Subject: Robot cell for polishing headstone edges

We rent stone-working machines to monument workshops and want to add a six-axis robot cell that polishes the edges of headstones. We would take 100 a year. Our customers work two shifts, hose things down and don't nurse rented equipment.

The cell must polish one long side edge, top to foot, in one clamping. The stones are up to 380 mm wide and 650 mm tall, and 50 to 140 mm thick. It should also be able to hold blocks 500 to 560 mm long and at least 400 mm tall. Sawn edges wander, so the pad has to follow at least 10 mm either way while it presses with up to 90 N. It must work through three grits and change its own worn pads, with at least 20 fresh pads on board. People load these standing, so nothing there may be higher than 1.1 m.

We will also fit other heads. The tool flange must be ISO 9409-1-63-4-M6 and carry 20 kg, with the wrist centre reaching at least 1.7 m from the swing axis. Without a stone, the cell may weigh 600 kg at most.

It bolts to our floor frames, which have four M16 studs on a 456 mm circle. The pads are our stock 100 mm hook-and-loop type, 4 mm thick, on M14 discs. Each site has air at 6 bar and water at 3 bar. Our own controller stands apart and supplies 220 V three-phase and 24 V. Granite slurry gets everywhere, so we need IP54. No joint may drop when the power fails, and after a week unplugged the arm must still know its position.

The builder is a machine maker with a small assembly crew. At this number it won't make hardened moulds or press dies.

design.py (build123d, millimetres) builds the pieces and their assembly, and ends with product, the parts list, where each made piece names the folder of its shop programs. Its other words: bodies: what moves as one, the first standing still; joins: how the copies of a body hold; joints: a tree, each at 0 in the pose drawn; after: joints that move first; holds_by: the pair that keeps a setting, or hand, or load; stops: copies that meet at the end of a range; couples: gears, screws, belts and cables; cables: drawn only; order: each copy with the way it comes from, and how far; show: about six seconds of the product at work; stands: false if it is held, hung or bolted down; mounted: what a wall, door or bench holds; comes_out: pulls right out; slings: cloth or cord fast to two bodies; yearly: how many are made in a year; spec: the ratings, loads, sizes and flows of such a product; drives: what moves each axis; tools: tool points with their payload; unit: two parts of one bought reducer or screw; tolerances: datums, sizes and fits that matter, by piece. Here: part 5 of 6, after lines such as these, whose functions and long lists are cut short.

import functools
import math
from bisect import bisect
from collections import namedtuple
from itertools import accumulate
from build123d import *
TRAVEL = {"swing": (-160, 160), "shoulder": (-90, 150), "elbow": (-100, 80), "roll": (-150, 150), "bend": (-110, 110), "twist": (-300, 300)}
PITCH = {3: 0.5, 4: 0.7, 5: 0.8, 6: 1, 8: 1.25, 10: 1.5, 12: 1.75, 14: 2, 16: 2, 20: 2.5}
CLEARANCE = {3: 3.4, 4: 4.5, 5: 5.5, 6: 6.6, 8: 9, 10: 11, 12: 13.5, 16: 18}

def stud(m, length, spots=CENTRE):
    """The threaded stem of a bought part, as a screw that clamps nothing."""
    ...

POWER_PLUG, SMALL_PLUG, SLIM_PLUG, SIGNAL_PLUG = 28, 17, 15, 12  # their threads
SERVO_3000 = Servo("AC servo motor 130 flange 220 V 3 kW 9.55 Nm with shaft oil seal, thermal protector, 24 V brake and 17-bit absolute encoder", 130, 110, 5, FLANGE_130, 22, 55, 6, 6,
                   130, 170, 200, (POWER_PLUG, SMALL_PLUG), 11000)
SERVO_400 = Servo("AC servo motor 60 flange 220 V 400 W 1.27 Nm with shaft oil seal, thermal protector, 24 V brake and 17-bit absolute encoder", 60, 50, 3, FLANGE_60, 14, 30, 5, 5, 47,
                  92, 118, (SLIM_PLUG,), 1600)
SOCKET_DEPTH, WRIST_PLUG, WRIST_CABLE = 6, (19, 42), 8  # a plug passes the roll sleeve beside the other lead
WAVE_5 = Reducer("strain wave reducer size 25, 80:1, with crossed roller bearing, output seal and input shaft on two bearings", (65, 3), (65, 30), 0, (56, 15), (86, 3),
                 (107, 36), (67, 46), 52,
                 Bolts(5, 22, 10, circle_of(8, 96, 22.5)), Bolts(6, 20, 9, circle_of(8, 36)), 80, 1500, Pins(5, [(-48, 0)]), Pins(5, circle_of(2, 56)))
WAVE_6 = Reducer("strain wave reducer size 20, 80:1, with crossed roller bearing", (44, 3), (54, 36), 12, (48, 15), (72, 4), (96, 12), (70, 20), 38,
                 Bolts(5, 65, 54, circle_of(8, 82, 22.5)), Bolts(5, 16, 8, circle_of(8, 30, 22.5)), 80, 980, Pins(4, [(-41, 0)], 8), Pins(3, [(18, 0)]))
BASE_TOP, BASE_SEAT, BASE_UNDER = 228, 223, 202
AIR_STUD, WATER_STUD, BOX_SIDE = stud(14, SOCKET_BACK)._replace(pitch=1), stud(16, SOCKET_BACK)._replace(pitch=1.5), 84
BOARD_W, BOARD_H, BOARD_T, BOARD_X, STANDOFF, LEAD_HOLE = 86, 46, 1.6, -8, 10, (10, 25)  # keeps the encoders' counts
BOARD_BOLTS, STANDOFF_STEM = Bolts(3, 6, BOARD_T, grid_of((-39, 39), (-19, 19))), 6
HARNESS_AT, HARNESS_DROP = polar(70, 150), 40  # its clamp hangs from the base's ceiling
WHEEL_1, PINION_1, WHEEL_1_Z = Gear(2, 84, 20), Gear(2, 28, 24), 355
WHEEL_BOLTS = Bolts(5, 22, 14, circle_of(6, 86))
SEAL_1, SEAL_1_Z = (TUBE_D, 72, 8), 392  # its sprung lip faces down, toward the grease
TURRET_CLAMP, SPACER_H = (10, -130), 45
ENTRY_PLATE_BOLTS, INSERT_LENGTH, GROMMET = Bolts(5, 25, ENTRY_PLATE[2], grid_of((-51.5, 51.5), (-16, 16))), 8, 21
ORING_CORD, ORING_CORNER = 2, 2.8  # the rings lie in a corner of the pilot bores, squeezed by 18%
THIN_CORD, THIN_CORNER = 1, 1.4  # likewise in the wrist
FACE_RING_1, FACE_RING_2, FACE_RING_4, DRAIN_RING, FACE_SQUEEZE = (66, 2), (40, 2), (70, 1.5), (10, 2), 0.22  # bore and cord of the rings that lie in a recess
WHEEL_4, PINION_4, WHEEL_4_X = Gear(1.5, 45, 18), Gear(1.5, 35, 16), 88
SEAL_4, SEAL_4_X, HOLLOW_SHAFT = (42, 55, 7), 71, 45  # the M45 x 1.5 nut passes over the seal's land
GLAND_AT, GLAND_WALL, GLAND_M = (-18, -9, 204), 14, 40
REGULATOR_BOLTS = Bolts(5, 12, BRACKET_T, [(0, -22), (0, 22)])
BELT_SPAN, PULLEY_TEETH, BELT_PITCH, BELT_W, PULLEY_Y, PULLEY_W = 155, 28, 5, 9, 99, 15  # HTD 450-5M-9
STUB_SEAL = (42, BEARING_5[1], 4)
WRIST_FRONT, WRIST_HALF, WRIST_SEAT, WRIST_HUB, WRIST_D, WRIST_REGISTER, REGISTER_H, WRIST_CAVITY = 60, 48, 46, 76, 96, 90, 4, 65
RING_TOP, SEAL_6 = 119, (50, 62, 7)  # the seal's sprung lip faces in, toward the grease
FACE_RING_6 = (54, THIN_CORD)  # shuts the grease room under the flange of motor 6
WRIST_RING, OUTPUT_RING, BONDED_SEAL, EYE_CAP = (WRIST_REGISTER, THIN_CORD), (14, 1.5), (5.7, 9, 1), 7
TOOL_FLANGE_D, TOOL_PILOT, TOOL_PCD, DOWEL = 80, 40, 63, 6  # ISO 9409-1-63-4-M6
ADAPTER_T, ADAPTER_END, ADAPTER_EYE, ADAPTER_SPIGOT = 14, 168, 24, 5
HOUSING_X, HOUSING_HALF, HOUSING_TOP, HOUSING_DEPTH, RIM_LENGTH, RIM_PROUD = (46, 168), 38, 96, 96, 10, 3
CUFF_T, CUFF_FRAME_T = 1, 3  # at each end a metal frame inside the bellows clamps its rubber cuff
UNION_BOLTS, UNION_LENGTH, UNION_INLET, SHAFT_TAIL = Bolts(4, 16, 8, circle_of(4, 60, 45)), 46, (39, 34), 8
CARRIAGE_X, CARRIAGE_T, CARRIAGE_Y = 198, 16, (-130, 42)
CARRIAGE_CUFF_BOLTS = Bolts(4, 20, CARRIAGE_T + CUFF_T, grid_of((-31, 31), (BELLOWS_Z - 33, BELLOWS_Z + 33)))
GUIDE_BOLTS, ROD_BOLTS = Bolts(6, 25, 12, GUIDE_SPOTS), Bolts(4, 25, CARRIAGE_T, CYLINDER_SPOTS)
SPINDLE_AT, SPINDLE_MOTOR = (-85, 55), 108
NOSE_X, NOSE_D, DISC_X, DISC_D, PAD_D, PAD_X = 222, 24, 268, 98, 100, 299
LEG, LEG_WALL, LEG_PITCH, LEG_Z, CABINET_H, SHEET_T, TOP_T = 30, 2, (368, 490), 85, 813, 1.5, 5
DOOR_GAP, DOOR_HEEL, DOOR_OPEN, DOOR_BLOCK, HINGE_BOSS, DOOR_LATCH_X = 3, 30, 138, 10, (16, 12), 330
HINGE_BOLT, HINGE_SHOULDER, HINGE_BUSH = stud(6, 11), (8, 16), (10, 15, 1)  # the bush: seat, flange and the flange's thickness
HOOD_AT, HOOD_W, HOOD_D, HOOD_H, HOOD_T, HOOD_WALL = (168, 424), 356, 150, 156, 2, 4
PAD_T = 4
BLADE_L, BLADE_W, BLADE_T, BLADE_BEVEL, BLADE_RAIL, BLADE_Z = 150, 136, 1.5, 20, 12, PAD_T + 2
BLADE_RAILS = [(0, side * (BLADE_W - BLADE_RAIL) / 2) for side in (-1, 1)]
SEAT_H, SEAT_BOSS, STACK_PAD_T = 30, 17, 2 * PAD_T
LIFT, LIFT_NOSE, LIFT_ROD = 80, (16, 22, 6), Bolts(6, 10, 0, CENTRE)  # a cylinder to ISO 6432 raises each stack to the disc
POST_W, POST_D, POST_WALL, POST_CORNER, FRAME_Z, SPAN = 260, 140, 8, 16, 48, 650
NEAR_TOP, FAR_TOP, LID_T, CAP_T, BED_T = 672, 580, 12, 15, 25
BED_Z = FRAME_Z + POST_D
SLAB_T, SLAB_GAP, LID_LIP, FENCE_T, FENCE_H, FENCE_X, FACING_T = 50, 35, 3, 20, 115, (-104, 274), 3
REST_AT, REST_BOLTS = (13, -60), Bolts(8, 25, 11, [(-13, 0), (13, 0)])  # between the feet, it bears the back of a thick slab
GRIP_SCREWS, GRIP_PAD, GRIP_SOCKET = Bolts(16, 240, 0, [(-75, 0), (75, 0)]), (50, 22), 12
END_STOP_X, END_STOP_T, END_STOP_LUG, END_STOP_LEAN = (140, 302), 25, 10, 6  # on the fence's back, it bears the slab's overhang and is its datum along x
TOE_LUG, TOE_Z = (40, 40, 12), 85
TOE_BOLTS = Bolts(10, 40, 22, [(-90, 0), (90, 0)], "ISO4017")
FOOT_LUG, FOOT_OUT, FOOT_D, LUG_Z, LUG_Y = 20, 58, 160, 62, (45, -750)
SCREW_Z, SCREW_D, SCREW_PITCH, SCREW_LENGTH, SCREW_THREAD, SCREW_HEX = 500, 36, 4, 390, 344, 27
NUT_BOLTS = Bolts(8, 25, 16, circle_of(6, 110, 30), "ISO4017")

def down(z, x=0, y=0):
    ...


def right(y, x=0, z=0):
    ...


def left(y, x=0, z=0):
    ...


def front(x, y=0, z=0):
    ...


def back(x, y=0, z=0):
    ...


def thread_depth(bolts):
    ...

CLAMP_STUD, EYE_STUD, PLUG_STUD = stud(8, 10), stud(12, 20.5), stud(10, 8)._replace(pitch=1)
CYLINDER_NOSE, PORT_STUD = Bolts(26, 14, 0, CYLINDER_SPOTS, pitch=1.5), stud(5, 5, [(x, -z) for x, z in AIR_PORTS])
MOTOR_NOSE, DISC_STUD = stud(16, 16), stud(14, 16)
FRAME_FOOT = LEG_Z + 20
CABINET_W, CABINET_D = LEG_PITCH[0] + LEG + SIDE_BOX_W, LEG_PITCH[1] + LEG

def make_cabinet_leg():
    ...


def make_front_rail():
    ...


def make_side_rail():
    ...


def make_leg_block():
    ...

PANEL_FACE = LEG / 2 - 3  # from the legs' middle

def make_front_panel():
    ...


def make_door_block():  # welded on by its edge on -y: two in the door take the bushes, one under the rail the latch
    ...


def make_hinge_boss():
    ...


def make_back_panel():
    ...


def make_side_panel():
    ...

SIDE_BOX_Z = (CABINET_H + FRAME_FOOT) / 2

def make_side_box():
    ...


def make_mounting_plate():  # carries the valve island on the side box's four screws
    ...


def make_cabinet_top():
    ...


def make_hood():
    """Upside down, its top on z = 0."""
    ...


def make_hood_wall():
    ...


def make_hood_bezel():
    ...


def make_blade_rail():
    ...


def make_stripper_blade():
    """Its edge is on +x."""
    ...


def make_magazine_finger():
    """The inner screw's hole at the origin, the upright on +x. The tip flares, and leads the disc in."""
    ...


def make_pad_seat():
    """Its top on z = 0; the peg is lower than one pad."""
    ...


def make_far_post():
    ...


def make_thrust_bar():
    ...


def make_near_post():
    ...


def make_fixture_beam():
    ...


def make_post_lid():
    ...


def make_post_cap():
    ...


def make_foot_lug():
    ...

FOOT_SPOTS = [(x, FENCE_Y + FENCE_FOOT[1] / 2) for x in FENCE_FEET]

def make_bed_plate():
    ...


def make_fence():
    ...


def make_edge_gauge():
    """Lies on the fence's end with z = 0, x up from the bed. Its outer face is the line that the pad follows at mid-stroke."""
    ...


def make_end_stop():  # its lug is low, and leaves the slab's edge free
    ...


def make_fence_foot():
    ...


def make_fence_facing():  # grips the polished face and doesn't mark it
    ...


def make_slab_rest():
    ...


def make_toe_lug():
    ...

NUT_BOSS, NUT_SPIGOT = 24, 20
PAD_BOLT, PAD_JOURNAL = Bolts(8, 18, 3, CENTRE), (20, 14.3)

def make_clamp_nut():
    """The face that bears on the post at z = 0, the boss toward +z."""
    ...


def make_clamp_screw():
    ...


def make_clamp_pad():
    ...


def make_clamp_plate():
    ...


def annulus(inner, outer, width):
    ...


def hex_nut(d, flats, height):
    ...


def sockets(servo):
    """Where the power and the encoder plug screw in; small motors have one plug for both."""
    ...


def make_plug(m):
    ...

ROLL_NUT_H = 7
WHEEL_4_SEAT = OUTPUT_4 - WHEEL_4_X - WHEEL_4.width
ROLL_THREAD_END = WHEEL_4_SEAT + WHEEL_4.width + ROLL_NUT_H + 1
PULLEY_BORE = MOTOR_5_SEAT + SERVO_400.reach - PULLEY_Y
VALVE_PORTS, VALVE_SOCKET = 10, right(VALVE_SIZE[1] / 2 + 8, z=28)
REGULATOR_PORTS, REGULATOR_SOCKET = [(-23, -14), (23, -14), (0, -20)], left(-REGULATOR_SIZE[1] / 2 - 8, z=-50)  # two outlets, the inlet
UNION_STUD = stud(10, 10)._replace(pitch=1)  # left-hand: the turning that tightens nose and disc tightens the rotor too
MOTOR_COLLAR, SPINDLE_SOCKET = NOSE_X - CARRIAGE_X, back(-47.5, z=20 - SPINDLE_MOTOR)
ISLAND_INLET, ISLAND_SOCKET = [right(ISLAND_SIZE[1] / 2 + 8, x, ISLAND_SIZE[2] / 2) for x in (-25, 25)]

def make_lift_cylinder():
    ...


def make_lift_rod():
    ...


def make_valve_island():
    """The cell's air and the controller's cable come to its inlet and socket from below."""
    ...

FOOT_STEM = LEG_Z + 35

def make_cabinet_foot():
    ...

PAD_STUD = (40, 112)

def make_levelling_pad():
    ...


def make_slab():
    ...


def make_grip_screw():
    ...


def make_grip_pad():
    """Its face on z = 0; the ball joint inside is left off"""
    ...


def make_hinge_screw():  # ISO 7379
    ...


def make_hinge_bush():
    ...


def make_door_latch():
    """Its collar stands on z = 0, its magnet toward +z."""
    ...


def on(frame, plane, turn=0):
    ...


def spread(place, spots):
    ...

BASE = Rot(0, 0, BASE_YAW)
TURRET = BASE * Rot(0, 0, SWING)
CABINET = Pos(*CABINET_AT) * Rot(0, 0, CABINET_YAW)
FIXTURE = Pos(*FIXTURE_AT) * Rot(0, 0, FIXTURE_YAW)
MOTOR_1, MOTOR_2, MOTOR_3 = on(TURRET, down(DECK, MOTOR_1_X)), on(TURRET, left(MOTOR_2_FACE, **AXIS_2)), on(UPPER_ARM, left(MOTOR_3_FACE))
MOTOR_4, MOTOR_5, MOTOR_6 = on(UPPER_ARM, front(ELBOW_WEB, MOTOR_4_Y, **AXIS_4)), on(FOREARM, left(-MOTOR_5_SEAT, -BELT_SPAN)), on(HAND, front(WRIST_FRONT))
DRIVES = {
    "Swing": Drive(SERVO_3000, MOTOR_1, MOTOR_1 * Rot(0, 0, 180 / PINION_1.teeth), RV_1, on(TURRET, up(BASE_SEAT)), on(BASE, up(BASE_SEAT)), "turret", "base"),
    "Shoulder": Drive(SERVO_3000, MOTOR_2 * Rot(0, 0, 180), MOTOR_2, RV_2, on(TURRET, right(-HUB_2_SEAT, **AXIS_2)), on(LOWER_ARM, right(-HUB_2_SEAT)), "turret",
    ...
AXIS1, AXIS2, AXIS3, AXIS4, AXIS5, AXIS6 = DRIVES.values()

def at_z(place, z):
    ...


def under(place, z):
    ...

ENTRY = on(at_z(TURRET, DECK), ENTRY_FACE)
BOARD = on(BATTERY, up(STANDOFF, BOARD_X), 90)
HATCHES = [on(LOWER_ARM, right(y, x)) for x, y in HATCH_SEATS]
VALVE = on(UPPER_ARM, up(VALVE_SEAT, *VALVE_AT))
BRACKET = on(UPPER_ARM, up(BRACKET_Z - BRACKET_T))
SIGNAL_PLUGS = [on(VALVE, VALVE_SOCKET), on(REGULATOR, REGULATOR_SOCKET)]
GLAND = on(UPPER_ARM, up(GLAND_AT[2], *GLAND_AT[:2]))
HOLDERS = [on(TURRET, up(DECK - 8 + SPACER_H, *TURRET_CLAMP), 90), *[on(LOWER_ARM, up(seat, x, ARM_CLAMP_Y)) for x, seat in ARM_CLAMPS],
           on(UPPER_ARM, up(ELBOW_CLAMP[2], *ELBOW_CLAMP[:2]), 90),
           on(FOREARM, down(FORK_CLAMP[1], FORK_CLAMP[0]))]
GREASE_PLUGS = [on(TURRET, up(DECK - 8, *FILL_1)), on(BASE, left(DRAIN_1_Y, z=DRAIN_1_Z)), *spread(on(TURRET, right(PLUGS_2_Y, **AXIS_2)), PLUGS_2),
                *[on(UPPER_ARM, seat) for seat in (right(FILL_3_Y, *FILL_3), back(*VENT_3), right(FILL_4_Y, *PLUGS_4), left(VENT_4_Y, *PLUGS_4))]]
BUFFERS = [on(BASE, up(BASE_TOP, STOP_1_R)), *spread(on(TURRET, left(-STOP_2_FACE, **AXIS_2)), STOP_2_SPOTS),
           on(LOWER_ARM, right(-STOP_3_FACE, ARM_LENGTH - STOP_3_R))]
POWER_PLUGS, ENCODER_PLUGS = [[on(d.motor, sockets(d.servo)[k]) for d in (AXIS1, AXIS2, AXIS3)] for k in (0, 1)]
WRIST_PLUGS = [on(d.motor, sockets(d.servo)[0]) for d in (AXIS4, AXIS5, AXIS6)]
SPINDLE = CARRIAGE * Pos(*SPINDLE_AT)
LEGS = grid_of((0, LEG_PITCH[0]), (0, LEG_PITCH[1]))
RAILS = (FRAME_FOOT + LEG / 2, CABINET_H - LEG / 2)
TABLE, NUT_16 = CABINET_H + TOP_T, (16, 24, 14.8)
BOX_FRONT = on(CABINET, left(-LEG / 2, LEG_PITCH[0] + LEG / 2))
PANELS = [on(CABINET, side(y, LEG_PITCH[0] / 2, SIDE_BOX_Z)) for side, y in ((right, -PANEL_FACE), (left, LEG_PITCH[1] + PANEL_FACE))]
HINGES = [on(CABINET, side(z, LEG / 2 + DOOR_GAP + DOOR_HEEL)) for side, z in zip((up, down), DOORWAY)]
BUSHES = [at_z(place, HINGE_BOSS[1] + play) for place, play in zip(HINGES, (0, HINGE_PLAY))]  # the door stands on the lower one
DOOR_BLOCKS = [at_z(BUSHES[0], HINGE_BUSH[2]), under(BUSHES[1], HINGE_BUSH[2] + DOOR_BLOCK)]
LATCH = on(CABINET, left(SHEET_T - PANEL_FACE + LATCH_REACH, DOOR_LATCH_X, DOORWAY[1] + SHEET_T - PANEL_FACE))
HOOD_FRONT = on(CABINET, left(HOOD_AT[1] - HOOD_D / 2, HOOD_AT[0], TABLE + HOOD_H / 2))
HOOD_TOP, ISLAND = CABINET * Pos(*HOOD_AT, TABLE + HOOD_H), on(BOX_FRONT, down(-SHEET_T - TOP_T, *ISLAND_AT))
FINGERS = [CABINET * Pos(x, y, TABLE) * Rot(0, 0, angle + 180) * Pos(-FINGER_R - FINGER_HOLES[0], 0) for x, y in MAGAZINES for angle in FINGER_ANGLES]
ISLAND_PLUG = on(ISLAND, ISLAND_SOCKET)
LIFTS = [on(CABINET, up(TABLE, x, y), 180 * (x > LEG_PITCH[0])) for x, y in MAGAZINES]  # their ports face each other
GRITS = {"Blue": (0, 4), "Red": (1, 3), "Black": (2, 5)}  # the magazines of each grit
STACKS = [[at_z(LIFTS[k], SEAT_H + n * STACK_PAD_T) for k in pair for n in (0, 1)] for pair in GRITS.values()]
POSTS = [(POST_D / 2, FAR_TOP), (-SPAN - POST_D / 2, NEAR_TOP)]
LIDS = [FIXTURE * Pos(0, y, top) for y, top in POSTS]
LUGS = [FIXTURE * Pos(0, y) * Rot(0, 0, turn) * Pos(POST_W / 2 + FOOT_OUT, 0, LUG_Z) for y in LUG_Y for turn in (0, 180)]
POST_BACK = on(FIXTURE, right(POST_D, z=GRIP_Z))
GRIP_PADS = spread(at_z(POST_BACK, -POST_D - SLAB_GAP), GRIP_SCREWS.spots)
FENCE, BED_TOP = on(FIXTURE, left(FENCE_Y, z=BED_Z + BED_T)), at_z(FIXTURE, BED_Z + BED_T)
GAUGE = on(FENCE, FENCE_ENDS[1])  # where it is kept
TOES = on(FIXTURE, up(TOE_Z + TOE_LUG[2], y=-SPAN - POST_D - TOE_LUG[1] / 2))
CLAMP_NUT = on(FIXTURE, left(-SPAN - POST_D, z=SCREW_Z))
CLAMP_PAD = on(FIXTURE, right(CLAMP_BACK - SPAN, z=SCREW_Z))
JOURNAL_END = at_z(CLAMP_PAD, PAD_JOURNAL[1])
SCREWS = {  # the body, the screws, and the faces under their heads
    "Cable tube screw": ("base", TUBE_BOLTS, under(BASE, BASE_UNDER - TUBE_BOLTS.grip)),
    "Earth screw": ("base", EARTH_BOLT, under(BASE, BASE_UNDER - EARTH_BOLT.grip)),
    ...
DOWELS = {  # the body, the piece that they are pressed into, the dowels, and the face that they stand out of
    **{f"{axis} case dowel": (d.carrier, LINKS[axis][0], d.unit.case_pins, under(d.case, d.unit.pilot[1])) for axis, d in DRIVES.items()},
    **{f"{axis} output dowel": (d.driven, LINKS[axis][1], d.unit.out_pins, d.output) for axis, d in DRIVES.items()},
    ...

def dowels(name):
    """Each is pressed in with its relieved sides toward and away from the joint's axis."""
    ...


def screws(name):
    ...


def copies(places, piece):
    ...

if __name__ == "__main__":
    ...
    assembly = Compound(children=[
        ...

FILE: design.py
        at_z(SPINDLE, PAD_X - CARRIAGE_X) * annulus(12, PAD_D, PAD_T),  # Polishing pad-1
        *copies(spread(at_z(CABINET, FRAME_FOOT), LEGS), make_cabinet_leg()),  # Cabinet leg
        *copies(spread(at_z(CABINET, LEG_Z), LEGS), make_leg_block()),  # Leg block
        *copies(spread(CABINET, LEGS), make_cabinet_foot()),  # Cabinet foot
        *copies(spread(at_z(CABINET, LEG_Z - NUT_16[2]), LEGS), hex_nut(*NUT_16)),  # Foot nut
        *copies([on(CABINET, front(LEG / 2, y, z)) for y in (0, LEG_PITCH[1]) for z in RAILS], make_front_rail()),  # Front rail
        *copies([on(CABINET, right(LEG / 2, x, z)) for x in (0, LEG_PITCH[0]) for z in RAILS], make_side_rail()),  # Side rail
        PANELS[0] * make_front_panel(),  # Front panel-1
        *copies([*DOOR_BLOCKS, on(LATCH, down(0))], make_door_block()),  # Door block
        *copies(HINGES, make_hinge_boss()),  # Hinge boss
        *copies(BUSHES, make_hinge_bush()),  # Hinge bush
        *copies([at_z(p, HINGE_BOSS[1]) for p in HINGES], make_hinge_screw()),  # Hinge screw
        LATCH * make_door_latch(),  # Door latch-1
        PANELS[1] * make_back_panel(),  # Back panel-1
        on(CABINET, front(-PANEL_FACE, LEG_PITCH[1] / 2, SIDE_BOX_Z)) * make_side_panel(),  # Side panel-1
        on(CABINET, back(CABINET_W - LEG / 2, LEG_PITCH[1] / 2, SIDE_BOX_Z), 180) * make_side_box(),  # Side box-1
        at_z(BOX_FRONT, -SHEET_T - TOP_T) * make_mounting_plate(),  # Mounting plate-1
        at_z(CABINET, CABINET_H) * make_cabinet_top(),  # Cabinet top-1
        on(CABINET, down(TABLE + HOOD_H, *HOOD_AT)) * make_hood(),  # Hood-1
        at_z(HOOD_FRONT, -HOOD_WALL) * make_hood_wall(),  # Hood wall-1
        HOOD_FRONT * make_hood_bezel(),  # Hood bezel-1
        *copies(spread(HOOD_TOP, BLADE_RAILS), make_blade_rail()),  # Blade rail
        at_z(HOOD_TOP, BLADE_Z) * make_stripper_blade(),  # Stripper blade-1
        *copies(FINGERS, make_magazine_finger()),  # Magazine finger
        *copies([at_z(p, SEAT_H) for p in LIFTS], make_pad_seat()),  # Pad seat
        *copies(LIFTS, make_lift_cylinder()),  # Lift cylinder
        *copies(LIFTS, make_lift_rod()),  # Lift rod
        *copies(LIFTS, hex_nut(*LIFT_NOSE)),  # Lift nut
        ISLAND * make_valve_island(),  # Valve island-1
        ISLAND_PLUG * make_plug(SIGNAL_PLUG),  # Island plug-1
        *copies(STACKS[0], annulus(12, PAD_D, STACK_PAD_T)),  # Blue pad
        *copies(STACKS[1], annulus(12, PAD_D, STACK_PAD_T)),  # Red pad
        *copies(STACKS[2], annulus(12, PAD_D, STACK_PAD_T)),  # Black pad
        FIXTURE * Pos(0, POSTS[0][0], FRAME_Z) * make_far_post(),  # Far post-1
        FIXTURE * Pos(0, POSTS[1][0], FRAME_Z) * make_near_post(),  # Near post-1
        on(FIXTURE, left(0, z=FRAME_Z + POST_D / 2)) * make_fixture_beam(),  # Fixture beam-1
        POST_BACK * make_thrust_bar(),  # Thrust bar-1
        *copies([at_z(p, GRIP_PAD[1] - GRIP_SOCKET + GRIP_SCREWS.length) for p in GRIP_PADS], make_grip_screw()),  # Grip screw
        *copies(GRIP_PADS, make_grip_pad()),  # Grip pad
        *copies(LIDS, make_post_lid()),  # Post lid
        *copies([at_z(p, LID_T) for p in LIDS], make_post_cap()),  # Post cap
        *copies(LUGS, make_foot_lug()),  # Foot lug
        *copies([at_z(p, -LUG_Z) for p in LUGS], make_levelling_pad()),  # Levelling pad
        *copies([at_z(p, z) for z in (-NUT_16[2], FOOT_LUG) for p in LUGS], hex_nut(*NUT_16)),  # Levelling nut
        at_z(FIXTURE, BED_Z) * make_bed_plate(),  # Bed plate-1
        FENCE * make_fence(),  # Fence-1
        at_z(FENCE, -FACING_T) * make_fence_facing(),  # Fence facing-1
        *copies(spread(BED_TOP, FOOT_SPOTS), make_fence_foot()),  # Fence foot
        at_z(FENCE, -END_STOP_T) * make_end_stop(),  # End stop-1
        GAUGE * make_edge_gauge(),  # Edge gauge-1
        BED_TOP * Pos(*REST_AT) * make_slab_rest(),  # Slab rest-1
        *copies(spread(at_z(TOES, -TOE_LUG[2]), TOE_BOLTS.spots), make_toe_lug()),  # Toe lug
        *copies(spread(TOES, TOE_BOLTS.spots), hex_nut(TOE_BOLTS.m, 16, 8.4)),  # Toe nut
        CLAMP_NUT * make_clamp_nut(),  # Clamp nut-1
        under(CLAMP_PAD, 0) * make_clamp_screw(),  # Clamp screw-1
        CLAMP_PAD * make_clamp_plate(),  # Clamp plate-1
        CLAMP_PAD * make_clamp_pad(),  # Clamp pad-1
        JOURNAL_END * annulus(CLEARANCE[8], 30, PAD_BOLT.grip),  # Clamp pad washer-1
        BED_TOP * make_slab(),  # Slab-1
        *dowels("Swing case dowel"),  # Swing case dowel
        *dowels("Shoulder case dowel"),  # Shoulder case dowel
        *dowels("Elbow case dowel"),  # Elbow case dowel
        *dowels("Roll case dowel"),  # Roll case dowel
        *dowels("Bend case dowel"),  # Bend case dowel
        *dowels("Twist case dowel"),  # Twist case dowel
        *dowels("Swing output dowel"),  # Swing output dowel
        *dowels("Shoulder output dowel"),  # Shoulder output dowel
        *dowels("Elbow output dowel"),  # Elbow output dowel
        *dowels("Roll output dowel"),  # Roll output dowel
        *dowels("Bend output dowel"),  # Bend output dowel
        *dowels("Twist output dowel"),  # Twist output dowel
        *dowels("Bell dowel"),  # Bell dowel
        *dowels("Neck dowel"),  # Neck dowel
        *dowels("Wrist dowel"),  # Wrist dowel
        *screws("Cable tube screw"),  # Cable tube screw
        *screws("Earth screw"),  # Earth screw
        *screws("Connector plate screw"),  # Connector plate screw
        *screws("Board screw"),  # Board screw
        *screws("Battery lid screw"),  # Battery lid screw
        *screws("Power socket screw"),  # Power socket screw
        *screws("Signal socket screw"),  # Signal socket screw
        *screws("Swing stop screw"),  # Swing stop screw
        *screws("Shoulder stop screw"),  # Shoulder stop screw
        *screws("Elbow stop screw"),  # Elbow stop screw
        *screws("Entry hood screw"),  # Entry hood screw
        *screws("Entry plate screw"),  # Entry plate screw
        *screws("Swing motor screw"),  # Swing motor screw
        *screws("Shoulder motor screw"),  # Shoulder motor screw
        *screws("Elbow motor screw"),  # Elbow motor screw
        *screws("Roll motor screw"),  # Roll motor screw
        *screws("Bend motor screw"),  # Bend motor screw
        *screws("Twist motor screw"),  # Twist motor screw
        *screws("Swing case screw"),  # Swing case screw
        *screws("Shoulder case screw"),  # Shoulder case screw
        *screws("Elbow case screw"),  # Elbow case screw
        *screws("Roll case screw"),  # Roll case screw
        *screws("Bend case screw"),  # Bend case screw
        *screws("Twist case screw"),  # Twist case screw
        *screws("Swing output screw"),  # Swing output screw
        *screws("Shoulder output screw"),  # Shoulder output screw
        *screws("Elbow output screw"),  # Elbow output screw
        *screws("Roll output screw"),  # Roll output screw
        *screws("Bend output screw"),  # Bend output screw
        *screws("Twist output screw"),  # Twist output screw
        *screws("Shoulder shaft screw"),  # Shoulder shaft screw
        *screws("Elbow shaft screw"),  # Elbow shaft screw
        *screws("Twist shaft screw"),  # Twist shaft screw
        *screws("Swing shaft screw"),  # Swing shaft screw
        *screws("Roll shaft screw"),  # Roll shaft screw
        *screws("Bend shaft screw"),  # Bend shaft screw
        *screws("Pulley screw"),  # Pulley screw
        *screws("Swing wheel screw"),  # Swing wheel screw
        *screws("Hatch screw"),  # Hatch screw
        *screws("Elbow cover screw"),  # Elbow cover screw
        *screws("Valve screw"),  # Valve screw
        *screws("Bracket screw"),  # Bracket screw
        *screws("Regulator screw"),  # Regulator screw
        *screws("Bell screw"),  # Bell screw
        *screws("Neck screw"),  # Neck screw
        *screws("Motor plate screw"),  # Motor plate screw
        *screws("Stub axle screw"),  # Stub axle screw
        *screws("Clip screw"),  # Clip screw
        *screws("Fork cover screw"),  # Fork cover screw
        *screws("Adapter screw"),  # Adapter screw
        *screws("Housing screw"),  # Housing screw
        *screws("Guide screw"),  # Guide screw
        *screws("Piston rod screw"),  # Piston rod screw
        *screws("Nose cuff screw"),  # Nose cuff screw
        *screws("Carriage cuff screw"),  # Carriage cuff screw
        *screws("Spindle motor screw"),  # Spindle motor screw
        *screws("Union screw"),  # Union screw
        *screws("Hose clamp screw"),  # Hose clamp screw
        *screws("Slide cover screw"),  # Slide cover screw
        *screws("Side box screw"),  # Side box screw
        *screws("Bezel screw"),  # Bezel screw
        *screws("Finger screw"),  # Finger screw
        *screws("Blade screw"),  # Blade screw
        *screws("Island screw"),  # Island screw
        *screws("Cap screw"),  # Cap screw
        *screws("Bed screw"),  # Bed screw
        *screws("Fence screw"),  # Fence screw
        *screws("Gauge screw"),  # Gauge screw
        *screws("Rest screw"),  # Rest screw
        *screws("Toe bolt"),  # Toe bolt
        *screws("Clamp nut bolt"),  # Clamp nut bolt
        *screws("Clamp pad screw"),  # Clamp pad screw
    ])


# ================================================================ product
ORANGE, YELLOW, WHITE, GREY, BLACK = "#ec4a16 paint", "#e3c32e paint", "#e9e5e8 paint", "#77767d paint", "black paint"
STEEL, STAINLESS, ALLOY, GEAR_STEEL, CAST_ALLOY = "mild steel S235", "stainless steel 304", "aluminium 6061-T6", "case-hardening steel 16MnCr5", "aluminium A356"
MADE = {
    "Base": ("cast iron", BLACK), "Turret": ("ductile iron", ORANGE), "Lower arm": ("ductile iron", ORANGE), "Elbow housing": (CAST_ALLOY, ORANGE),
    "Forearm neck": (CAST_ALLOY, ORANGE),
    "Fork": (CAST_ALLOY, ORANGE), "Fork cover": (CAST_ALLOY, ORANGE), "Wrist housing": (CAST_ALLOY, ORANGE), "Elbow cover": ("PA12", ORANGE),
    "Arm hatch": ("aluminium 5052-H32", ORANGE),
    "Connector plate": (STEEL, "zinc steel"), "Battery board": ("FR4", "green plastic"), "Cable tube": (STAINLESS, "stainless steel"),
    "Tube flange": (STAINLESS, "stainless steel"),
    "Swing wheel": (GEAR_STEEL, "steel"), "Swing pinion": (GEAR_STEEL, "steel"), "Roll wheel": (GEAR_STEEL, "steel"), "Roll pinion": (GEAR_STEEL, "steel"),
    "Roll sleeve": ("PA12", "white plastic"),
    "Roll flange": (ALLOY, ORANGE), "Regulator bracket": (STEEL, BLACK), "Cover gasket": ("rubber NBR", "black rubber"), "Bend motor plate": (ALLOY, "aluminium"),
    "Stub axle": (ALLOY, "aluminium"),
    "Twist motor flange": (ALLOY, ORANGE), "Flange ring": (ALLOY, BLACK), "Tool flange": ("steel C45", "steel"),
    "Head adapter": (ALLOY, "aluminium"), "Slide housing": (ALLOY, YELLOW), "Guide shaft": ("hardened shaft steel", "steel"), "Carriage plate": (ALLOY, "#c9a132 paint"),
    "Spindle nose": (STAINLESS, "stainless steel"),
    "Cabinet leg": (STEEL, WHITE), "Leg block": (STEEL, WHITE), "Front rail": (STEEL, WHITE), "Side rail": (STEEL, WHITE), "Front panel": ("steel DC01", WHITE),
    "Side panel": ("steel DC01", WHITE),
    "Side box": ("steel DC01", "#bdb5b6 paint"), "Mounting plate": (STEEL, "zinc steel"), "Cabinet top": (STEEL, WHITE), "Hood": ("steel DC01", WHITE),
    "Hood wall": ("steel DC01", WHITE),
    "Hood bezel": ("steel DC01", WHITE), "Blade rail": (STEEL, WHITE), "Magazine finger": (STAINLESS, "stainless steel"), "Pad seat": (ALLOY, "aluminium"),
    "Far post": (STEEL, GREY), "Near post": (STEEL, GREY), "Fixture beam": (STEEL, GREY), "Post lid": (STEEL, GREY), "Post cap": (STEEL, "zinc steel"),
    "Foot lug": (STEEL, GREY), "Bed plate": (STEEL, "zinc steel"),
    "Thrust bar": (STEEL, GREY), "Fence": (STEEL, "#4c5266 paint"), "Clamp nut": ("steel C45", "blackened steel"), "Clamp screw": ("steel C45", "steel"),
    "Clamp pad": ("acetal (POM)", "#e2d6ae plastic"),
    **{f"{name} gasket": ("rubber NBR", "black rubber") for name in ("Plate", "Battery")}, "Elbow gasket": ("foam", "black rubber"), "Battery lid": ("PA12", BLACK),
    "Stop pin": ("alloy steel 42CrMo4", "blackened steel"), "Pressure ring": ("spring steel", "steel"), "Slide cover": ("aluminium 5052-H32", BLACK),
    "Stripper blade": (STAINLESS, "stainless steel"), "Fence foot": (STEEL, "#4c5266 paint"), "Fence facing": ("rubber NBR", "grey rubber"),
    "Slab rest": (STEEL, "zinc steel"), "Toe lug": (STEEL, GREY), "Edge gauge": (STAINLESS, "stainless steel"),
    "Entry hood": ("PA12", BLACK), "Entry gasket": ("foam", "black rubber"), "Slide gasket": ("rubber NBR", "black rubber"), "Back panel": ("steel DC01", WHITE),
    "Door block": (STEEL, WHITE), "Hinge boss": (STEEL, WHITE), "End stop": (STEEL, "#4c5266 paint"), "Clamp plate": (STEEL, BLACK),
}


def thread(d, start, end, male=False, pitch=0, at=(0, 0)):
    return {"male": male, "d": d, "pitch": pitch or PITCH[d], "from": [*at, start], "to": [*at, end]}


def stem(bolts, pitch=0):
    return [thread(bolts.m, 0, -bolts.length, True, pitch)]


def socket_thread(m, plane):
    return {"male": False, "d": m, "pitch": 1, "from": list(plane.origin), "to": list(plane.offset(-SOCKET_DEPTH - 2).origin)}


def bought(name, finish, grams=None, threads=None, material=None):
    return {key: value for key, value in dict(bought=name, finish=finish, grams=grams, threads=threads, material=material).items() if value}


WET_SCREWS = ("Adapter screw", "Housing screw", "Guide screw", "Piston rod screw", "Spindle motor screw", "Union screw", "Hose clamp screw",
              "Slide cover screw", "Blade screw", "Bed screw", "Fence screw", "Rest screw", "Clamp pad screw", "Nose cuff screw", "Carriage cuff screw",
              "Elbow cover screw", "Valve screw", "Twist case screw", "Gauge screw")  # in the spray


def bought_screw(name, bolts):
    size, grade = f"{bolts.kind} M{bolts.m}x{bolts.length}", "A4-80" if name == "Twist case screw" else "A2"
    return bought(f"{size} {grade}", "stainless steel") if name in WET_SCREWS else bought(size, "blackened steel" if bolts.kind == "ISO4762" else "zinc steel")


def drive_pieces(axis, d):
    servo, unit = d.servo, d.unit
    shares = {"Swing": (0.34, 0.57, 0.09), "Shoulder": (0.24, 0.71, 0.05), "Elbow": (0.24, 0.66, 0.1)}.get(axis, (0.56, 0.32, 0.12))  # of the mass: case, output, input
    socket = [[socket_thread(m, plane)] for m, plane in zip(servo.sockets, sockets(servo))] + [None]
    inputs = {"Swing": [thread(WHEEL_BOLTS.m, WHEEL_1_Z - BASE_SEAT, WHEEL_1_Z - BASE_SEAT - 10, at=spot) for spot in WHEEL_BOLTS.spots],
              "Roll": [thread(HOLLOW_SHAFT, WHEEL_4_SEAT + WHEEL_4.width, ROLL_THREAD_END, True, 1.5)],
              "Bend": [thread(SERVO_400.end, PULLEY_Y - WRIST_SEAT + PULLEY_BORE, PULLEY_Y - WRIST_SEAT + PULLEY_BORE - 3 * SERVO_400.end)]}
    return {
        f"{axis} stator": bought(servo.name, BLACK, round(0.55 * servo.grams)),
        f"{axis} rotor": bought(servo.name, "steel", round(0.24 * servo.grams), [thread(servo.end, servo.reach, servo.reach - 3 * servo.end)]),
        f"{axis} brake": bought(servo.name, BLACK, round(0.16 * servo.grams), socket[0]),
        f"{axis} encoder": bought(servo.name, "black plastic", round(0.05 * servo.grams), socket[1]),
        f"{axis} reducer case": bought(unit.name, ORANGE if axis in ("Shoulder", "Elbow") else "blackened steel", round(shares[0] * unit.grams)),
        f"{axis} reducer output": bought(unit.name, "blackened steel", round(shares[1] * unit.grams),
                                         [thread(unit.out.m, 0, thread_depth(unit.out), at=spot) for spot in unit.out.spots]),
        f"{axis} reducer input": bought(unit.name, "steel", round(shares[2] * unit.grams), inputs.get(axis)),
    }


CYLINDER = "low-friction screw-in air cylinder 16 x 24 with O-rings, double acting, stainless rod, 7 bar"
SPINDLE_UNIT = "hollow-shaft spindle motor 80 flange 220 V 750 W 4000 rpm IP67 with thermal protector and a seal at each shaft end, tail tapped M10 x 1 left-hand"
ROTARY_UNION = "flanged rotary union for water, brass and stainless, with carbide face seal and own bearing, rotor M10 x 1 left-hand with O-ring, 10 bar, 6000 rpm"
DISC = "backing disc M14 with hook-and-loop diamond pad 100 mm"
WAY_BELLOWS = "way bellows 80 x 84, 8 to 50 long, coated fabric with rubber cuffs, an aluminium clamp plate and a tapped stainless clamp frame"
LIFT_CYLINDER = "air cylinder ISO 6432 16 x 80, double acting, stainless rod, with flow controls for 4 mm tube"
O_RINGS = {"Base": FACE_RING_1, "Hub": FACE_RING_2, "Roll": FACE_RING_4, "Drain": DRAIN_RING, "Pilot": (SERVO_3000.pilot, ORING_CORD),
           "Wrist": WRIST_RING, "Output": OUTPUT_RING, "Adapter": (TOOL_PILOT, THIN_CORD), "Bend": (WAVE_5.collar[0], THIN_CORD),
           "Twist": (WAVE_6.pilot[0], THIN_CORD), "Flange": (WAVE_6.collar[0], THIN_CORD), "Motor": FACE_RING_6,
           **{axis: (DRIVES[axis].unit.pilot[0], ORING_CORD) for axis in ("Swing", "Shoulder", "Elbow")}}
BOUGHT = {
    **{name: piece for axis, d in DRIVES.items() for name, piece in drive_pieces(axis, d).items()},
    **{name: bought_screw(name, bolts) for name, (_, bolts, *_) in SCREWS.items()},
    "Standoff": bought("hexagon spacer M3 x 10, male and female", "brass", 2, [thread(3, 0, -STANDOFF_STEM, True), thread(3, STANDOFF, STANDOFF - 7)]),
    "Power socket": bought("heavy-duty bulkhead socket size 16B with gasket and two levers, 9 poles of 40 A, 8 of 16 A, 12 of 10 A and earth, IP65", "grey paint", 330),
    "Signal socket": bought("heavy-duty bulkhead socket size 10B with gasket and two levers, 75 poles of 4 A, IP65", "grey paint", 240),
    "Air bulkhead": bought("push-in bulkhead union for 8 mm tube, M14 x 1, with gasket", "brass", 28, stem(AIR_STUD, AIR_STUD.pitch)),
    "Water bulkhead": bought("gland M16 x 1.5 with long thread and gasket, for a 10 mm hose", "brass", 32, stem(WATER_STUD, WATER_STUD.pitch)),
    "Earth lug": bought("ring terminal M6 for 4 mm2, tinned copper", "zinc steel", 2),
    "Earth washer": bought("toothed lock washer DIN 6798 A 6.4", "zinc steel", 0.5),
    **{name: bought("polyurethane buffer sleeve 50 x 30 x 40, 90 Shore A", f"{colour} plastic", 60, material="TPU")
       for name, colour in (("Buffer", "black"), ("Elbow buffer", "grey"))},
    "Swing shaft washer": bought("shaft end washer 6.6 x 32 x 3", "blackened steel", 18),
    "Roll shaft washer": bought("shaft end washer 5.5 x 28 x 3", "blackened steel", 14),
    "Clamp pad washer": bought("stainless shaft end washer 9 x 30 x 3", "stainless steel", 15),
    "Roll shaft nut": bought("slim shaft lock nut M45 x 1.5 with locking insert", "blackened steel", 55, [thread(HOLLOW_SHAFT, 0, ROLL_NUT_H, pitch=1.5)]),
    **{f"Swing bearing {ring} ring": bought("ball bearing 6814 C3, 70 x 90 x 10", "steel", 67) for ring in ("inner", "outer")},
    **{f"Bend bearing {ring} ring": bought("ball bearing 6808-2RS C3, 40 x 52 x 7", "steel", 17) for ring in ("inner", "outer")},
    **{f"{axis} seal": bought("double-lip shaft seal {} x {} x {}".format(*size), "black rubber", material="rubber NBR")
       for axis, size in (("Swing", SEAL_1), ("Roll", SEAL_4), ("Stub", STUB_SEAL), ("Twist", SEAL_6))},
    **{f"{name} O-ring": bought("O-ring {} x {}".format(*size), "black rubber", material="rubber NBR") for name, size in O_RINGS.items()},
    "Power plug": bought("keyed motor plug M28, 4 poles of 50 A and 2 for the brake", "black plastic", 160, stem(stud(POWER_PLUG, SOCKET_DEPTH), 1)),
    "Encoder plug": bought("keyed encoder plug M17, 9 poles", "black plastic", 55, stem(stud(SMALL_PLUG, SOCKET_DEPTH), 1)),
    **{f"{name} plug": bought(f"keyed hybrid motor plug M15, {form}, 4 poles of 14 A and 11 for brake, protector and encoder", "black plastic", 40,
                              stem(stud(SLIM_PLUG, SOCKET_DEPTH), 1)) for name, form in (("Wrist", "straight, with a long coupling sleeve"), ("Roll", "angled"))},
    "Bonded seal": bought("bonded seal M5, {} x {} x {}, stainless with NBR lip".format(*BONDED_SEAL), "stainless steel", 0.3),
    "Eye cap": bought(f"rubber sealing cap for a {ADAPTER_EYE} bore, {EYE_CAP} high", "black rubber", material="rubber NBR"),
    "Cable clip": bought("rubber-lined P-clip DIN 3016, 8 x 9", "zinc steel", 4),
    "Grease plug": bought("screw plug DIN 908 M10 x 1 with bonded seal", "zinc steel", 8, stem(PLUG_STUD, PLUG_STUD.pitch)),
    "Conduit holder": bought("conduit holder NW36, steel M8 stud", "black plastic", 45, stem(CLAMP_STUD)),
    "Lifting eye": bought("eye bolt DIN 580 M12", ORANGE, 180, stem(EYE_STUD)),
    "Cable sleeve": bought("push-in cable protection sleeve for a 49 bore", "black rubber", 12, material="TPE"),
    "Cable clamp": bought("rubber-lined two-screw pipe clamp 38 to 43, with an M8 stud", "zinc steel", 75,
                          [{**thread(CLAMP_STUD.m, 0, 0, True), "from": [HARNESS_DROP, 0, 0], "to": [HARNESS_DROP + CLAMP_STUD.length, 0, 0]}]),
    "Entry plate": bought("split cable entry plate size 16B, 120 x 58, with gasket and eight slit grommets, IP65", "black plastic", 110),
    "Entry insert": bought(f"INSERT M{ENTRY_PLATE_BOLTS.m}x{INSERT_LENGTH}", "brass"),
    "Holder spacer": bought("hexagon spacer M8 x 45, male and female", "zinc steel", 85, [*stem(CLAMP_STUD), thread(CLAMP_STUD.m, SPACER_H, SPACER_H - CLAMP_STUD.length - 4)]),
    "Cable gland": bought("cable gland M40 with long thread, gasket and split three-hole insert", "grey plastic", 55, stem(stud(GLAND_M, GLAND_WALL + 6), 1.5)),
    "Gland nut": bought("lock nut M40 x 1.5", "grey plastic", 4, [thread(GLAND_M, 0, 5, pitch=1.5)]),
    "Valve unit": bought("solenoid valve block for water, closed without power, 10 mm push-in ports, 24 V 4 W", "#b9b6bd paint", 420, [socket_thread(SIGNAL_PLUG, VALVE_SOCKET)]),
    "Signal plug": bought("keyed plug M12, 5 poles, 4 A", "black plastic", 20, stem(stud(SIGNAL_PLUG, SOCKET_DEPTH), 1)),
    "Air regulator": bought("two-channel electro-pneumatic pressure regulator with gauge, 24 V 3 W", "black plastic", 650,
                            [socket_thread(SIGNAL_PLUG, REGULATOR_SOCKET), *[thread(REGULATOR_BOLTS.m, 0, -10, at=spot) for spot in REGULATOR_BOLTS.spots]]),
    **{f"{name} pulley": bought(f"timing pulley HTD 28-5M-9, bore 14 with keyway, {side} flange", "aluminium", 48)
       for name, side in (("Driven", "inboard"), ("Motor", "outboard"))},
    "Belt": bought("timing belt HTD 450-5M-9", "black rubber", material="rubber CR"),
    "Dowel": bought("ISO2338 6x16", "steel"),
    **{name: bought(f"hardened diamond dowel pin {pins.d} x {2 * pins.d + pins.through}, press-fit shank, lands f7", "steel") for name, (_, _, pins, _) in DOWELS.items()},
    "Guide bush": bought("stainless linear ball bush LM16LUU, 16 x 28 x 70", "stainless steel", 145),
    "Air fitting": bought("push-in fitting M5 for 6 mm tube", "black plastic", 4, stem(PORT_STUD)),
    "Air cylinder": bought(CYLINDER, "aluminium", 90, stem(CYLINDER_NOSE, CYLINDER_NOSE.pitch)),
    "Piston rod": bought(CYLINDER, "stainless steel", 35, [thread(ROD_BOLTS.m, CARRIAGE_X - HOUSING_X[1], CARRIAGE_X - HOUSING_X[1] - 12)]),
    "Bellows": bought(WAY_BELLOWS, "black fabric", 30, material="fabric"),
    "Nose cuff frame": bought(WAY_BELLOWS, "aluminium", 37),
    "Carriage cuff frame": bought(WAY_BELLOWS, "stainless steel", 48, [thread(CARRIAGE_CUFF_BOLTS.m, 0, CUFF_FRAME_T, at=spot) for spot in CARRIAGE_CUFF_BOLTS.spots]),
    "Spindle motor": bought(SPINDLE_UNIT, BLACK, 2100, [socket_thread(SMALL_PLUG, SPINDLE_SOCKET),
                                                        *[thread(UNION_BOLTS.m, -SPINDLE_MOTOR, 10 - SPINDLE_MOTOR, at=spot) for spot in UNION_BOLTS.spots]]),
    "Spindle plug": bought("keyed motor plug M17, 7 poles, 14 A, IP67", "black plastic", 55, stem(stud(SMALL_PLUG, SOCKET_DEPTH), 1)),

    "Spindle rotor": bought(SPINDLE_UNIT, "stainless steel", 800, [thread(MOTOR_NOSE.m, MOTOR_COLLAR, MOTOR_COLLAR + MOTOR_NOSE.length, True),
                            thread(UNION_STUD.m, -SPINDLE_MOTOR - SHAFT_TAIL, UNION_STUD.length + 2 - SPINDLE_MOTOR - SHAFT_TAIL, pitch=UNION_STUD.pitch)]),
    "Water union": bought(ROTARY_UNION, "brass", 420),
    "Water union rotor": bought(ROTARY_UNION, "stainless steel", 45, [thread(UNION_STUD.m, SHAFT_TAIL, SHAFT_TAIL - UNION_STUD.length, True, UNION_STUD.pitch)]),
    "Breather": bought("sintered breather vent M10 x 1", "brass", 7, stem(PLUG_STUD, PLUG_STUD.pitch)),
    "Hose clamp": bought("split polyamide line clamp for two 10 mm and two 6 mm lines", "black plastic", 18),
    "Backing disc": bought(DISC, "#e0c81e plastic", 150, [thread(DISC_STUD.m, 0, 19)]),
    "Polishing pad": bought(DISC, "#cdb62a plastic", 45),
    **{f"{name} pad": bought(f"pack of two hook-and-loop diamond pads 100 x 4, grit {grit}", f"{colour} plastic", 90)
       for name, grit, colour in (("Blue", 200, "#1f9ad6"), ("Red", 800, "#e0254f"), ("Black", 3000, "#23283a"))},
    "Lift cylinder": bought(LIFT_CYLINDER, "stainless steel", 110, [thread(LIFT_NOSE[0], -TOP_T, 16 - TOP_T, True, 1.5)]),
    "Lift rod": bought(LIFT_CYLINDER, "stainless steel", 35, [thread(LIFT_ROD.m, SEAT_H - SEAT_BOSS, SEAT_H - SEAT_BOSS + LIFT_ROD.length, True)]),
    "Lift nut": bought("stainless cylinder nose nut M16 x 1.5", "stainless steel", 10, [thread(LIFT_NOSE[0], 0, LIFT_NOSE[2], pitch=1.5)]),
    "Valve island": bought("valve island with six 5/2 solenoid valves, silencer and M12 socket, 24 V 6 W", "grey plastic", 520, [socket_thread(SIGNAL_PLUG, ISLAND_SOCKET)]),
    "Island plug": bought("keyed plug M12, 8 poles, 2 A", "black plastic", 20, stem(stud(SIGNAL_PLUG, SOCKET_DEPTH), 1)),
    "Hinge screw": bought("shoulder screw ISO 7379, 8 x 16, M6, stainless", "stainless steel", 12, stem(HINGE_BOLT)),
    "Hinge bush": bought("flanged plastic plain bush 8 x 10 x 10", "grey plastic", 0.6),
    "Door latch": bought("push-to-open magnet latch, press-in, 10 x 50", "grey plastic", 8),
    "Toe nut": bought("ISO4032 M10", "zinc steel"),
    "Cabinet foot": bought("levelling foot 100, M16 stem", "stainless steel", 620, [thread(16, 40, FOOT_STEM, True)]),
    "Levelling pad": bought("cast machine levelling pad 160, M16 stud", "#23504a paint", 3900, [thread(16, *PAD_STUD, True)]),
    "Foot nut": bought("ISO4032 M16", "zinc steel"), "Levelling nut": bought("ISO4032 M16", "zinc steel"),
    "Grip screw": bought("hexagon screw DIN 933 M16 x 240, fully threaded", "zinc steel", 370, stem(GRIP_SCREWS)),
    "Grip pad": bought("swivel thrust pad 50 with nylon face and M16 socket", "zinc steel", 120, [thread(GRIP_SCREWS.m, GRIP_PAD[1], GRIP_PAD[1] - GRIP_SOCKET)]),
    "Slab": {**bought("granite headstone, 50 thick", "#0c0a0e stone", 47000, material="granite"), "prop": True},
}
PIECES = {**{name: {"folder": name.lower().replace(" ", "_"), "material": material, "finish": finish} for name, (material, finish) in MADE.items()}, **BOUGHT}
PIECES["Clamp nut"]["threads"] = [thread(SCREW_D, -NUT_SPIGOT, NUT_BOLTS.grip + NUT_BOSS, pitch=SCREW_PITCH)]
PIECES["Clamp screw"]["threads"] = [thread(SCREW_D, 0, SCREW_THREAD, True, SCREW_PITCH)]


def named(*names):
    """Copies by name: "Plug" is the first, ("Plug", 2, 3) the second and third, and a screw's or dowel's name is all of them."""
    out = []
    for name in names:
        count = len(SCREWS[name][1].spots) * len(SCREWS[name][2:]) if name in SCREWS else len(DOWELS[name][2].spots) if name in DOWELS else 1
        name, *numbers = name if isinstance(name, tuple) else (name, *range(1, count + 1))
        out += [f"{name}-{k}" for k in numbers]
    return out


def every(name, count):
    return (name, *range(1, count + 1))


def point(frame, *xyz):
    return [round(v, 3) for v in (frame * Pos(*xyz)).position]


def heading(frame, *xyz):
    return [round(v, 6) for v in (frame * Pos(*(xyz or (0, 0, 1)))).position - frame.position]


BODIES = {
    "base": ["Base", "Swing reducer output"],
    "turret": ["Turret", "Swing bearing outer ring", "Swing seal", "Swing O-ring", "Shoulder O-ring", ("Pilot O-ring", 1, 2), ("Power plug", 1, 2),
               ("Encoder plug", 1, 2), ("Grease plug", 1, 3, 4), "Conduit holder", "Holder spacer", "Entry gasket", "Entry hood", every("Entry insert", 4), "Entry plate",
               "Lifting eye", ("Buffer", 2, 3), ("Stop pin", 2, 3)],
    "lower arm": ["Lower arm", ("Hub O-ring", 1, 2), ("Arm hatch", 1, 2), "Elbow buffer", ("Stop pin", 4), ("Conduit holder", 2, 3)],
    "upper arm": ["Elbow housing", "Elbow O-ring", "Roll O-ring", ("Pilot O-ring", 3, 4), ("Power plug", 3), ("Encoder plug", 3), ("Grease plug", 5, 6, 7, 8),
                  ("Conduit holder", 4), "Elbow cover", "Cable gland", "Gland nut", "Valve unit", ("Signal plug", 1, 2),
                  "Regulator bracket", "Air regulator", "Roll seal", "Roll plug", "Elbow gasket"],
    "forearm": ["Roll flange", "Forearm neck", "Fork", ("Conduit holder", 5), "Roll sleeve", ("Cover gasket", 1, 2), ("Fork cover", 1, 2), "Bend motor plate", "Belt",
                "Stub axle", "Bend bearing inner ring", "Bend O-ring", "Wrist plug", "Cable clip"],
    "wrist": ["Wrist housing", "Bend bearing outer ring", "Twist motor flange", "Flange ring", "Twist seal", ("Wrist plug", 2), "Stub seal", "Pressure ring",
              every("Wrist O-ring", 3), "Twist O-ring", "Flange O-ring", "Motor O-ring", every("Bonded seal", 8)],
    "head": ["Tool flange", "Dowel", "Head adapter", "Slide housing", ("Guide bush", 1, 2), ("Air fitting", 1, 2), "Air cylinder", "Bellows", "Slide cover", "Breather",
             "Hose clamp", "Output O-ring", "Adapter O-ring", "Eye cap", "Slide gasket", "Nose cuff frame"],
    "carriage": ["Carriage plate", ("Guide shaft", 1, 2), "Piston rod", "Spindle motor", "Spindle plug", "Water union", "Carriage cuff frame"],
    "spindle": ["Spindle rotor", "Water union rotor", "Spindle nose", "Backing disc", "Polishing pad"],
    "swing input": ["Swing reducer input", "Swing wheel", "Swing bearing inner ring"],
    "roll input": ["Roll reducer input", "Roll wheel", "Roll shaft nut"],
    "bend input": ["Bend reducer input", "Driven pulley"],
    "swing rotor": ["Swing pinion", "Swing shaft washer"], "shoulder rotor": ["Shoulder reducer input"], "elbow rotor": ["Elbow reducer input"],
    "roll rotor": ["Roll pinion", "Roll shaft washer"], "bend rotor": ["Motor pulley"], "twist rotor": ["Twist reducer input"],
    "clamp": ["Clamp screw", "Clamp plate", "Clamp pad", "Clamp pad washer"], **{f"grip {k}": [("Grip screw", k), ("Grip pad", k)] for k in (1, 2)},
    "door": ["Front panel", ("Door block", 1, 2), ("Hinge bush", 1, 2)],
    **{f"lift {m + 1}": [("Lift rod", m + 1), ("Pad seat", m + 1), (f"{colour} pad", 2 * k + 1, 2 * k + 2)] for colour, pair in GRITS.items() for k, m in enumerate(pair)},
}
for axis, d in DRIVES.items():
    BODIES[d.carrier] += [f"{axis} {part}" for part in ("stator", "brake", "encoder", "reducer case")]
    BODIES[d.driven] += [f"{axis} reducer output"] * (axis != "Swing")
    BODIES[f"{axis.lower()} rotor"].append(f"{axis} rotor")
for name, (carrier, *_) in (SCREWS | DOWELS).items():
    BODIES[carrier].append(name)


def hinge(name, fixed, moves, frame, axis=(0, 0, 1), pose=None):
    joint = {"name": name, "type": "hinge", "on": fixed, "moves": moves, "at": point(frame, 0, 0, 0), "axis": heading(frame, *axis)}
    return joint if pose is None else {**joint, "range": [end - pose for end in TRAVEL[name]]}


def joined(how, first, *others):
    return [[*named(first), other, how] for other in named(*others)]


def put(what, place, way=(0, 0, 1), travel=150):
    return {"put": named(*what) if isinstance(what, list) else [what] if what[0] == "@" else named(what), "from": heading(place, *way), "travel": travel}


def each(name, places, first=1, **how):
    return [put([(name, first + k)], place, **how) for k, place in enumerate(places)]


def screwed(*names, beyond=5):
    out = []
    for name in names:
        _, bolts, *faces = SCREWS[name]
        count = len(bolts.spots)
        out += [put([(name, *range(k * count + 1, (k + 1) * count + 1))], face, travel=bolts.length + beyond) for k, face in enumerate(faces)]
    return out


def screwed_sideways(name):
    """Screws along the neck, brought in from the side."""
    _, bolts, face = SCREWS[name]
    return [{"put": [f"{name}-{k}"], "path": [heading(face, 0, 0, bolts.length + 5), heading(face, *spot, 0)]} for k, spot in enumerate(bolts.spots, 1)]


def pinned(*names):
    return [put(name, DOWELS[name][3], travel=60) for name in names]


def stop_fitted(k):
    return [put([("Buffer", k) if k < 4 else "Elbow buffer"], BUFFERS[k - 1]), put([("Stop pin", k)], BUFFERS[k - 1])]


def start(*what):
    return {"put": named(*what)}


def group(name, steps, place, way=(0, 0, 1), travel=200):
    return [{"group": name, "steps": steps}, put("@" + name, place, way, travel)]


IN = (0, 0, -1)


def servo_unit(axis):
    return start(*[f"{axis} {part}" for part in ("stator", "rotor", "brake", "encoder")])


def motor_group(axis, *steps):
    return [*group(f"{axis} motor", [servo_unit(axis), *steps], DRIVES[axis].motor, IN), *screwed(f"{axis} motor screw")]


def reducer_unit(axis, *more):
    return [f"{axis} reducer case", f"{axis} reducer output", *more]


ORDER = [
    *group("turret", [
        start("Turret"), *pinned("Swing case dowel", "Shoulder case dowel"),
        put("Swing seal", TURRET, IN, 200),
        *group("swing reducer", [
            start(*reducer_unit("Swing")),
            # the centre gear comes loose with its reducer, and stands on the press's table while the bearing goes on
            *group("centre gear", [start("Swing reducer input"), put("Swing wheel", TURRET), *screwed("Swing wheel screw"),
                                   put(["Swing bearing inner ring", "Swing bearing outer ring"], TURRET)], TURRET),
            put("Swing O-ring", TURRET, travel=200)], TURRET, IN),
        *screwed("Swing case screw")], TURRET)[:1],
    start("Base"),
    put("Base O-ring", BASE, IN, 250),
    *group("cable tube", [start("Cable tube"), put("Tube flange", BASE, IN), put("Cable sleeve", BASE, IN, 30)], BASE, IN, 450),
    *screwed("Cable tube screw"), put("Earth lug", BASE, IN, 250), put("Earth washer", BASE, IN, 250), *screwed("Earth screw"),
    *stop_fitted(1), *screwed("Swing stop screw"), put([("Base O-ring", 2), "Drain O-ring"], BASE, travel=250), *pinned("Swing output dowel"),
    put([every("Standoff", 4)], BOARD), put("Battery board", BOARD), *screwed("Board screw"),
    put("Battery gasket", BOARD), put("Battery lid", BOARD), *screwed("Battery lid screw"),
    put("@turret", TURRET, travel=250),
    *screwed("Swing output screw"), put("Cable clamp", BASE, IN, 250), put("Entry gasket", TURRET, travel=30),
    {"group": "entry hood", "steps": [start("Entry hood"), put([every("Entry insert", 4)], ENTRY, travel=20)]},
    {"put": ["@entry hood"], "path": [heading(TURRET, 0, 0, 20), heading(TURRET, -120, 0, 0)]},
    *screwed("Entry hood screw"), put("Entry plate", ENTRY, travel=20), *screwed("Entry plate screw"),
    *motor_group("Swing", put("Pilot O-ring", MOTOR_1), put("Swing pinion", MOTOR_1), put("Swing shaft washer", MOTOR_1), *screwed("Swing shaft screw")),
    *group("shoulder reducer", [start(*reducer_unit("Shoulder")), put("Shoulder O-ring", AXIS2.case)], AXIS2.case, IN),
    *screwed("Shoulder case screw"),
    *stop_fitted(2), *stop_fitted(3), *screwed("Shoulder stop screw"), *each("Grease plug", GREASE_PLUGS[:4], travel=20), put("Lifting eye", TURRET),
    put("Holder spacer", TURRET, travel=20), put("Conduit holder", TURRET, travel=20),
    *motor_group("Shoulder", put([("Pilot O-ring", 2)], MOTOR_2), put("Shoulder reducer input", MOTOR_2), *screwed("Shoulder shaft screw")),
    *group("lower arm", [start("Lower arm"), put([("Hub O-ring", 1, 2)], AXIS2.output, travel=20), *pinned("Shoulder output dowel", "Elbow output dowel")], AXIS2.case, IN),
    *screwed("Shoulder output screw"),
    *each("Arm hatch", HATCHES, travel=20), *screwed("Hatch screw"), *stop_fitted(4), *screwed("Elbow stop screw"), *each("Conduit holder", HOLDERS[1:3], 2),
    *group("upper arm", [
        start("Elbow housing"), *pinned("Elbow case dowel", "Roll case dowel"),
        *group("elbow reducer", [start(*reducer_unit("Elbow")), put("Elbow O-ring", AXIS3.case)], AXIS3.case, IN), *screwed("Elbow case screw"),
        *each("Grease plug", GREASE_PLUGS[4:], 5, travel=20),
        *motor_group("Elbow", put([("Pilot O-ring", 3)], MOTOR_3), put("Elbow reducer input", MOTOR_3), *screwed("Elbow shaft screw")),
        put("Roll seal", AXIS4.case, IN),
        *group("roll reducer", [start(*reducer_unit("Roll", "Roll reducer input")), put("Roll wheel", AXIS4.case), put("Roll shaft nut", AXIS4.case),
                                put([("Pilot O-ring", 4)], AXIS4.case)], AXIS4.case, IN), *screwed("Roll case screw"),
        put("Roll O-ring", MOTOR_4, IN), *motor_group("Roll", put("Roll pinion", MOTOR_4), put("Roll shaft washer", MOTOR_4), *screwed("Roll shaft screw")),
        put("Elbow gasket", AXIS4.case), put("Roll plug", WRIST_PLUGS[0], travel=10),
        *group("elbow cover", [start("Elbow cover"), put("Cable gland", GLAND),
                               {"put": named("Gland nut"), "path": [heading(GLAND, 0, 0, -25), heading(GLAND, 110, 0, 0)]}], AXIS4.case),
        *screwed("Elbow cover screw", beyond=110),
        put("Valve unit", VALVE), *screwed("Valve screw"), put("Signal plug", SIGNAL_PLUGS[0]), put([("Conduit holder", 4)], HOLDERS[3]),
        *group("regulator", [start("Air regulator"), put("Regulator bracket", BRACKET), *screwed("Regulator screw"),
                             put([("Signal plug", 2)], SIGNAL_PLUGS[1], travel=15)], BRACKET, IN), *screwed("Bracket screw")], AXIS3.case),
    *screwed("Elbow output screw"),
    *each("Power plug", POWER_PLUGS, travel=15), *each("Encoder plug", ENCODER_PLUGS, travel=15),
    put("Roll sleeve", AXIS4.case, IN), *group("roll flange", [start("Roll flange"), *pinned("Roll output dowel", "Bell dowel")], AXIS4.case, IN),
    *screwed("Roll output screw"),
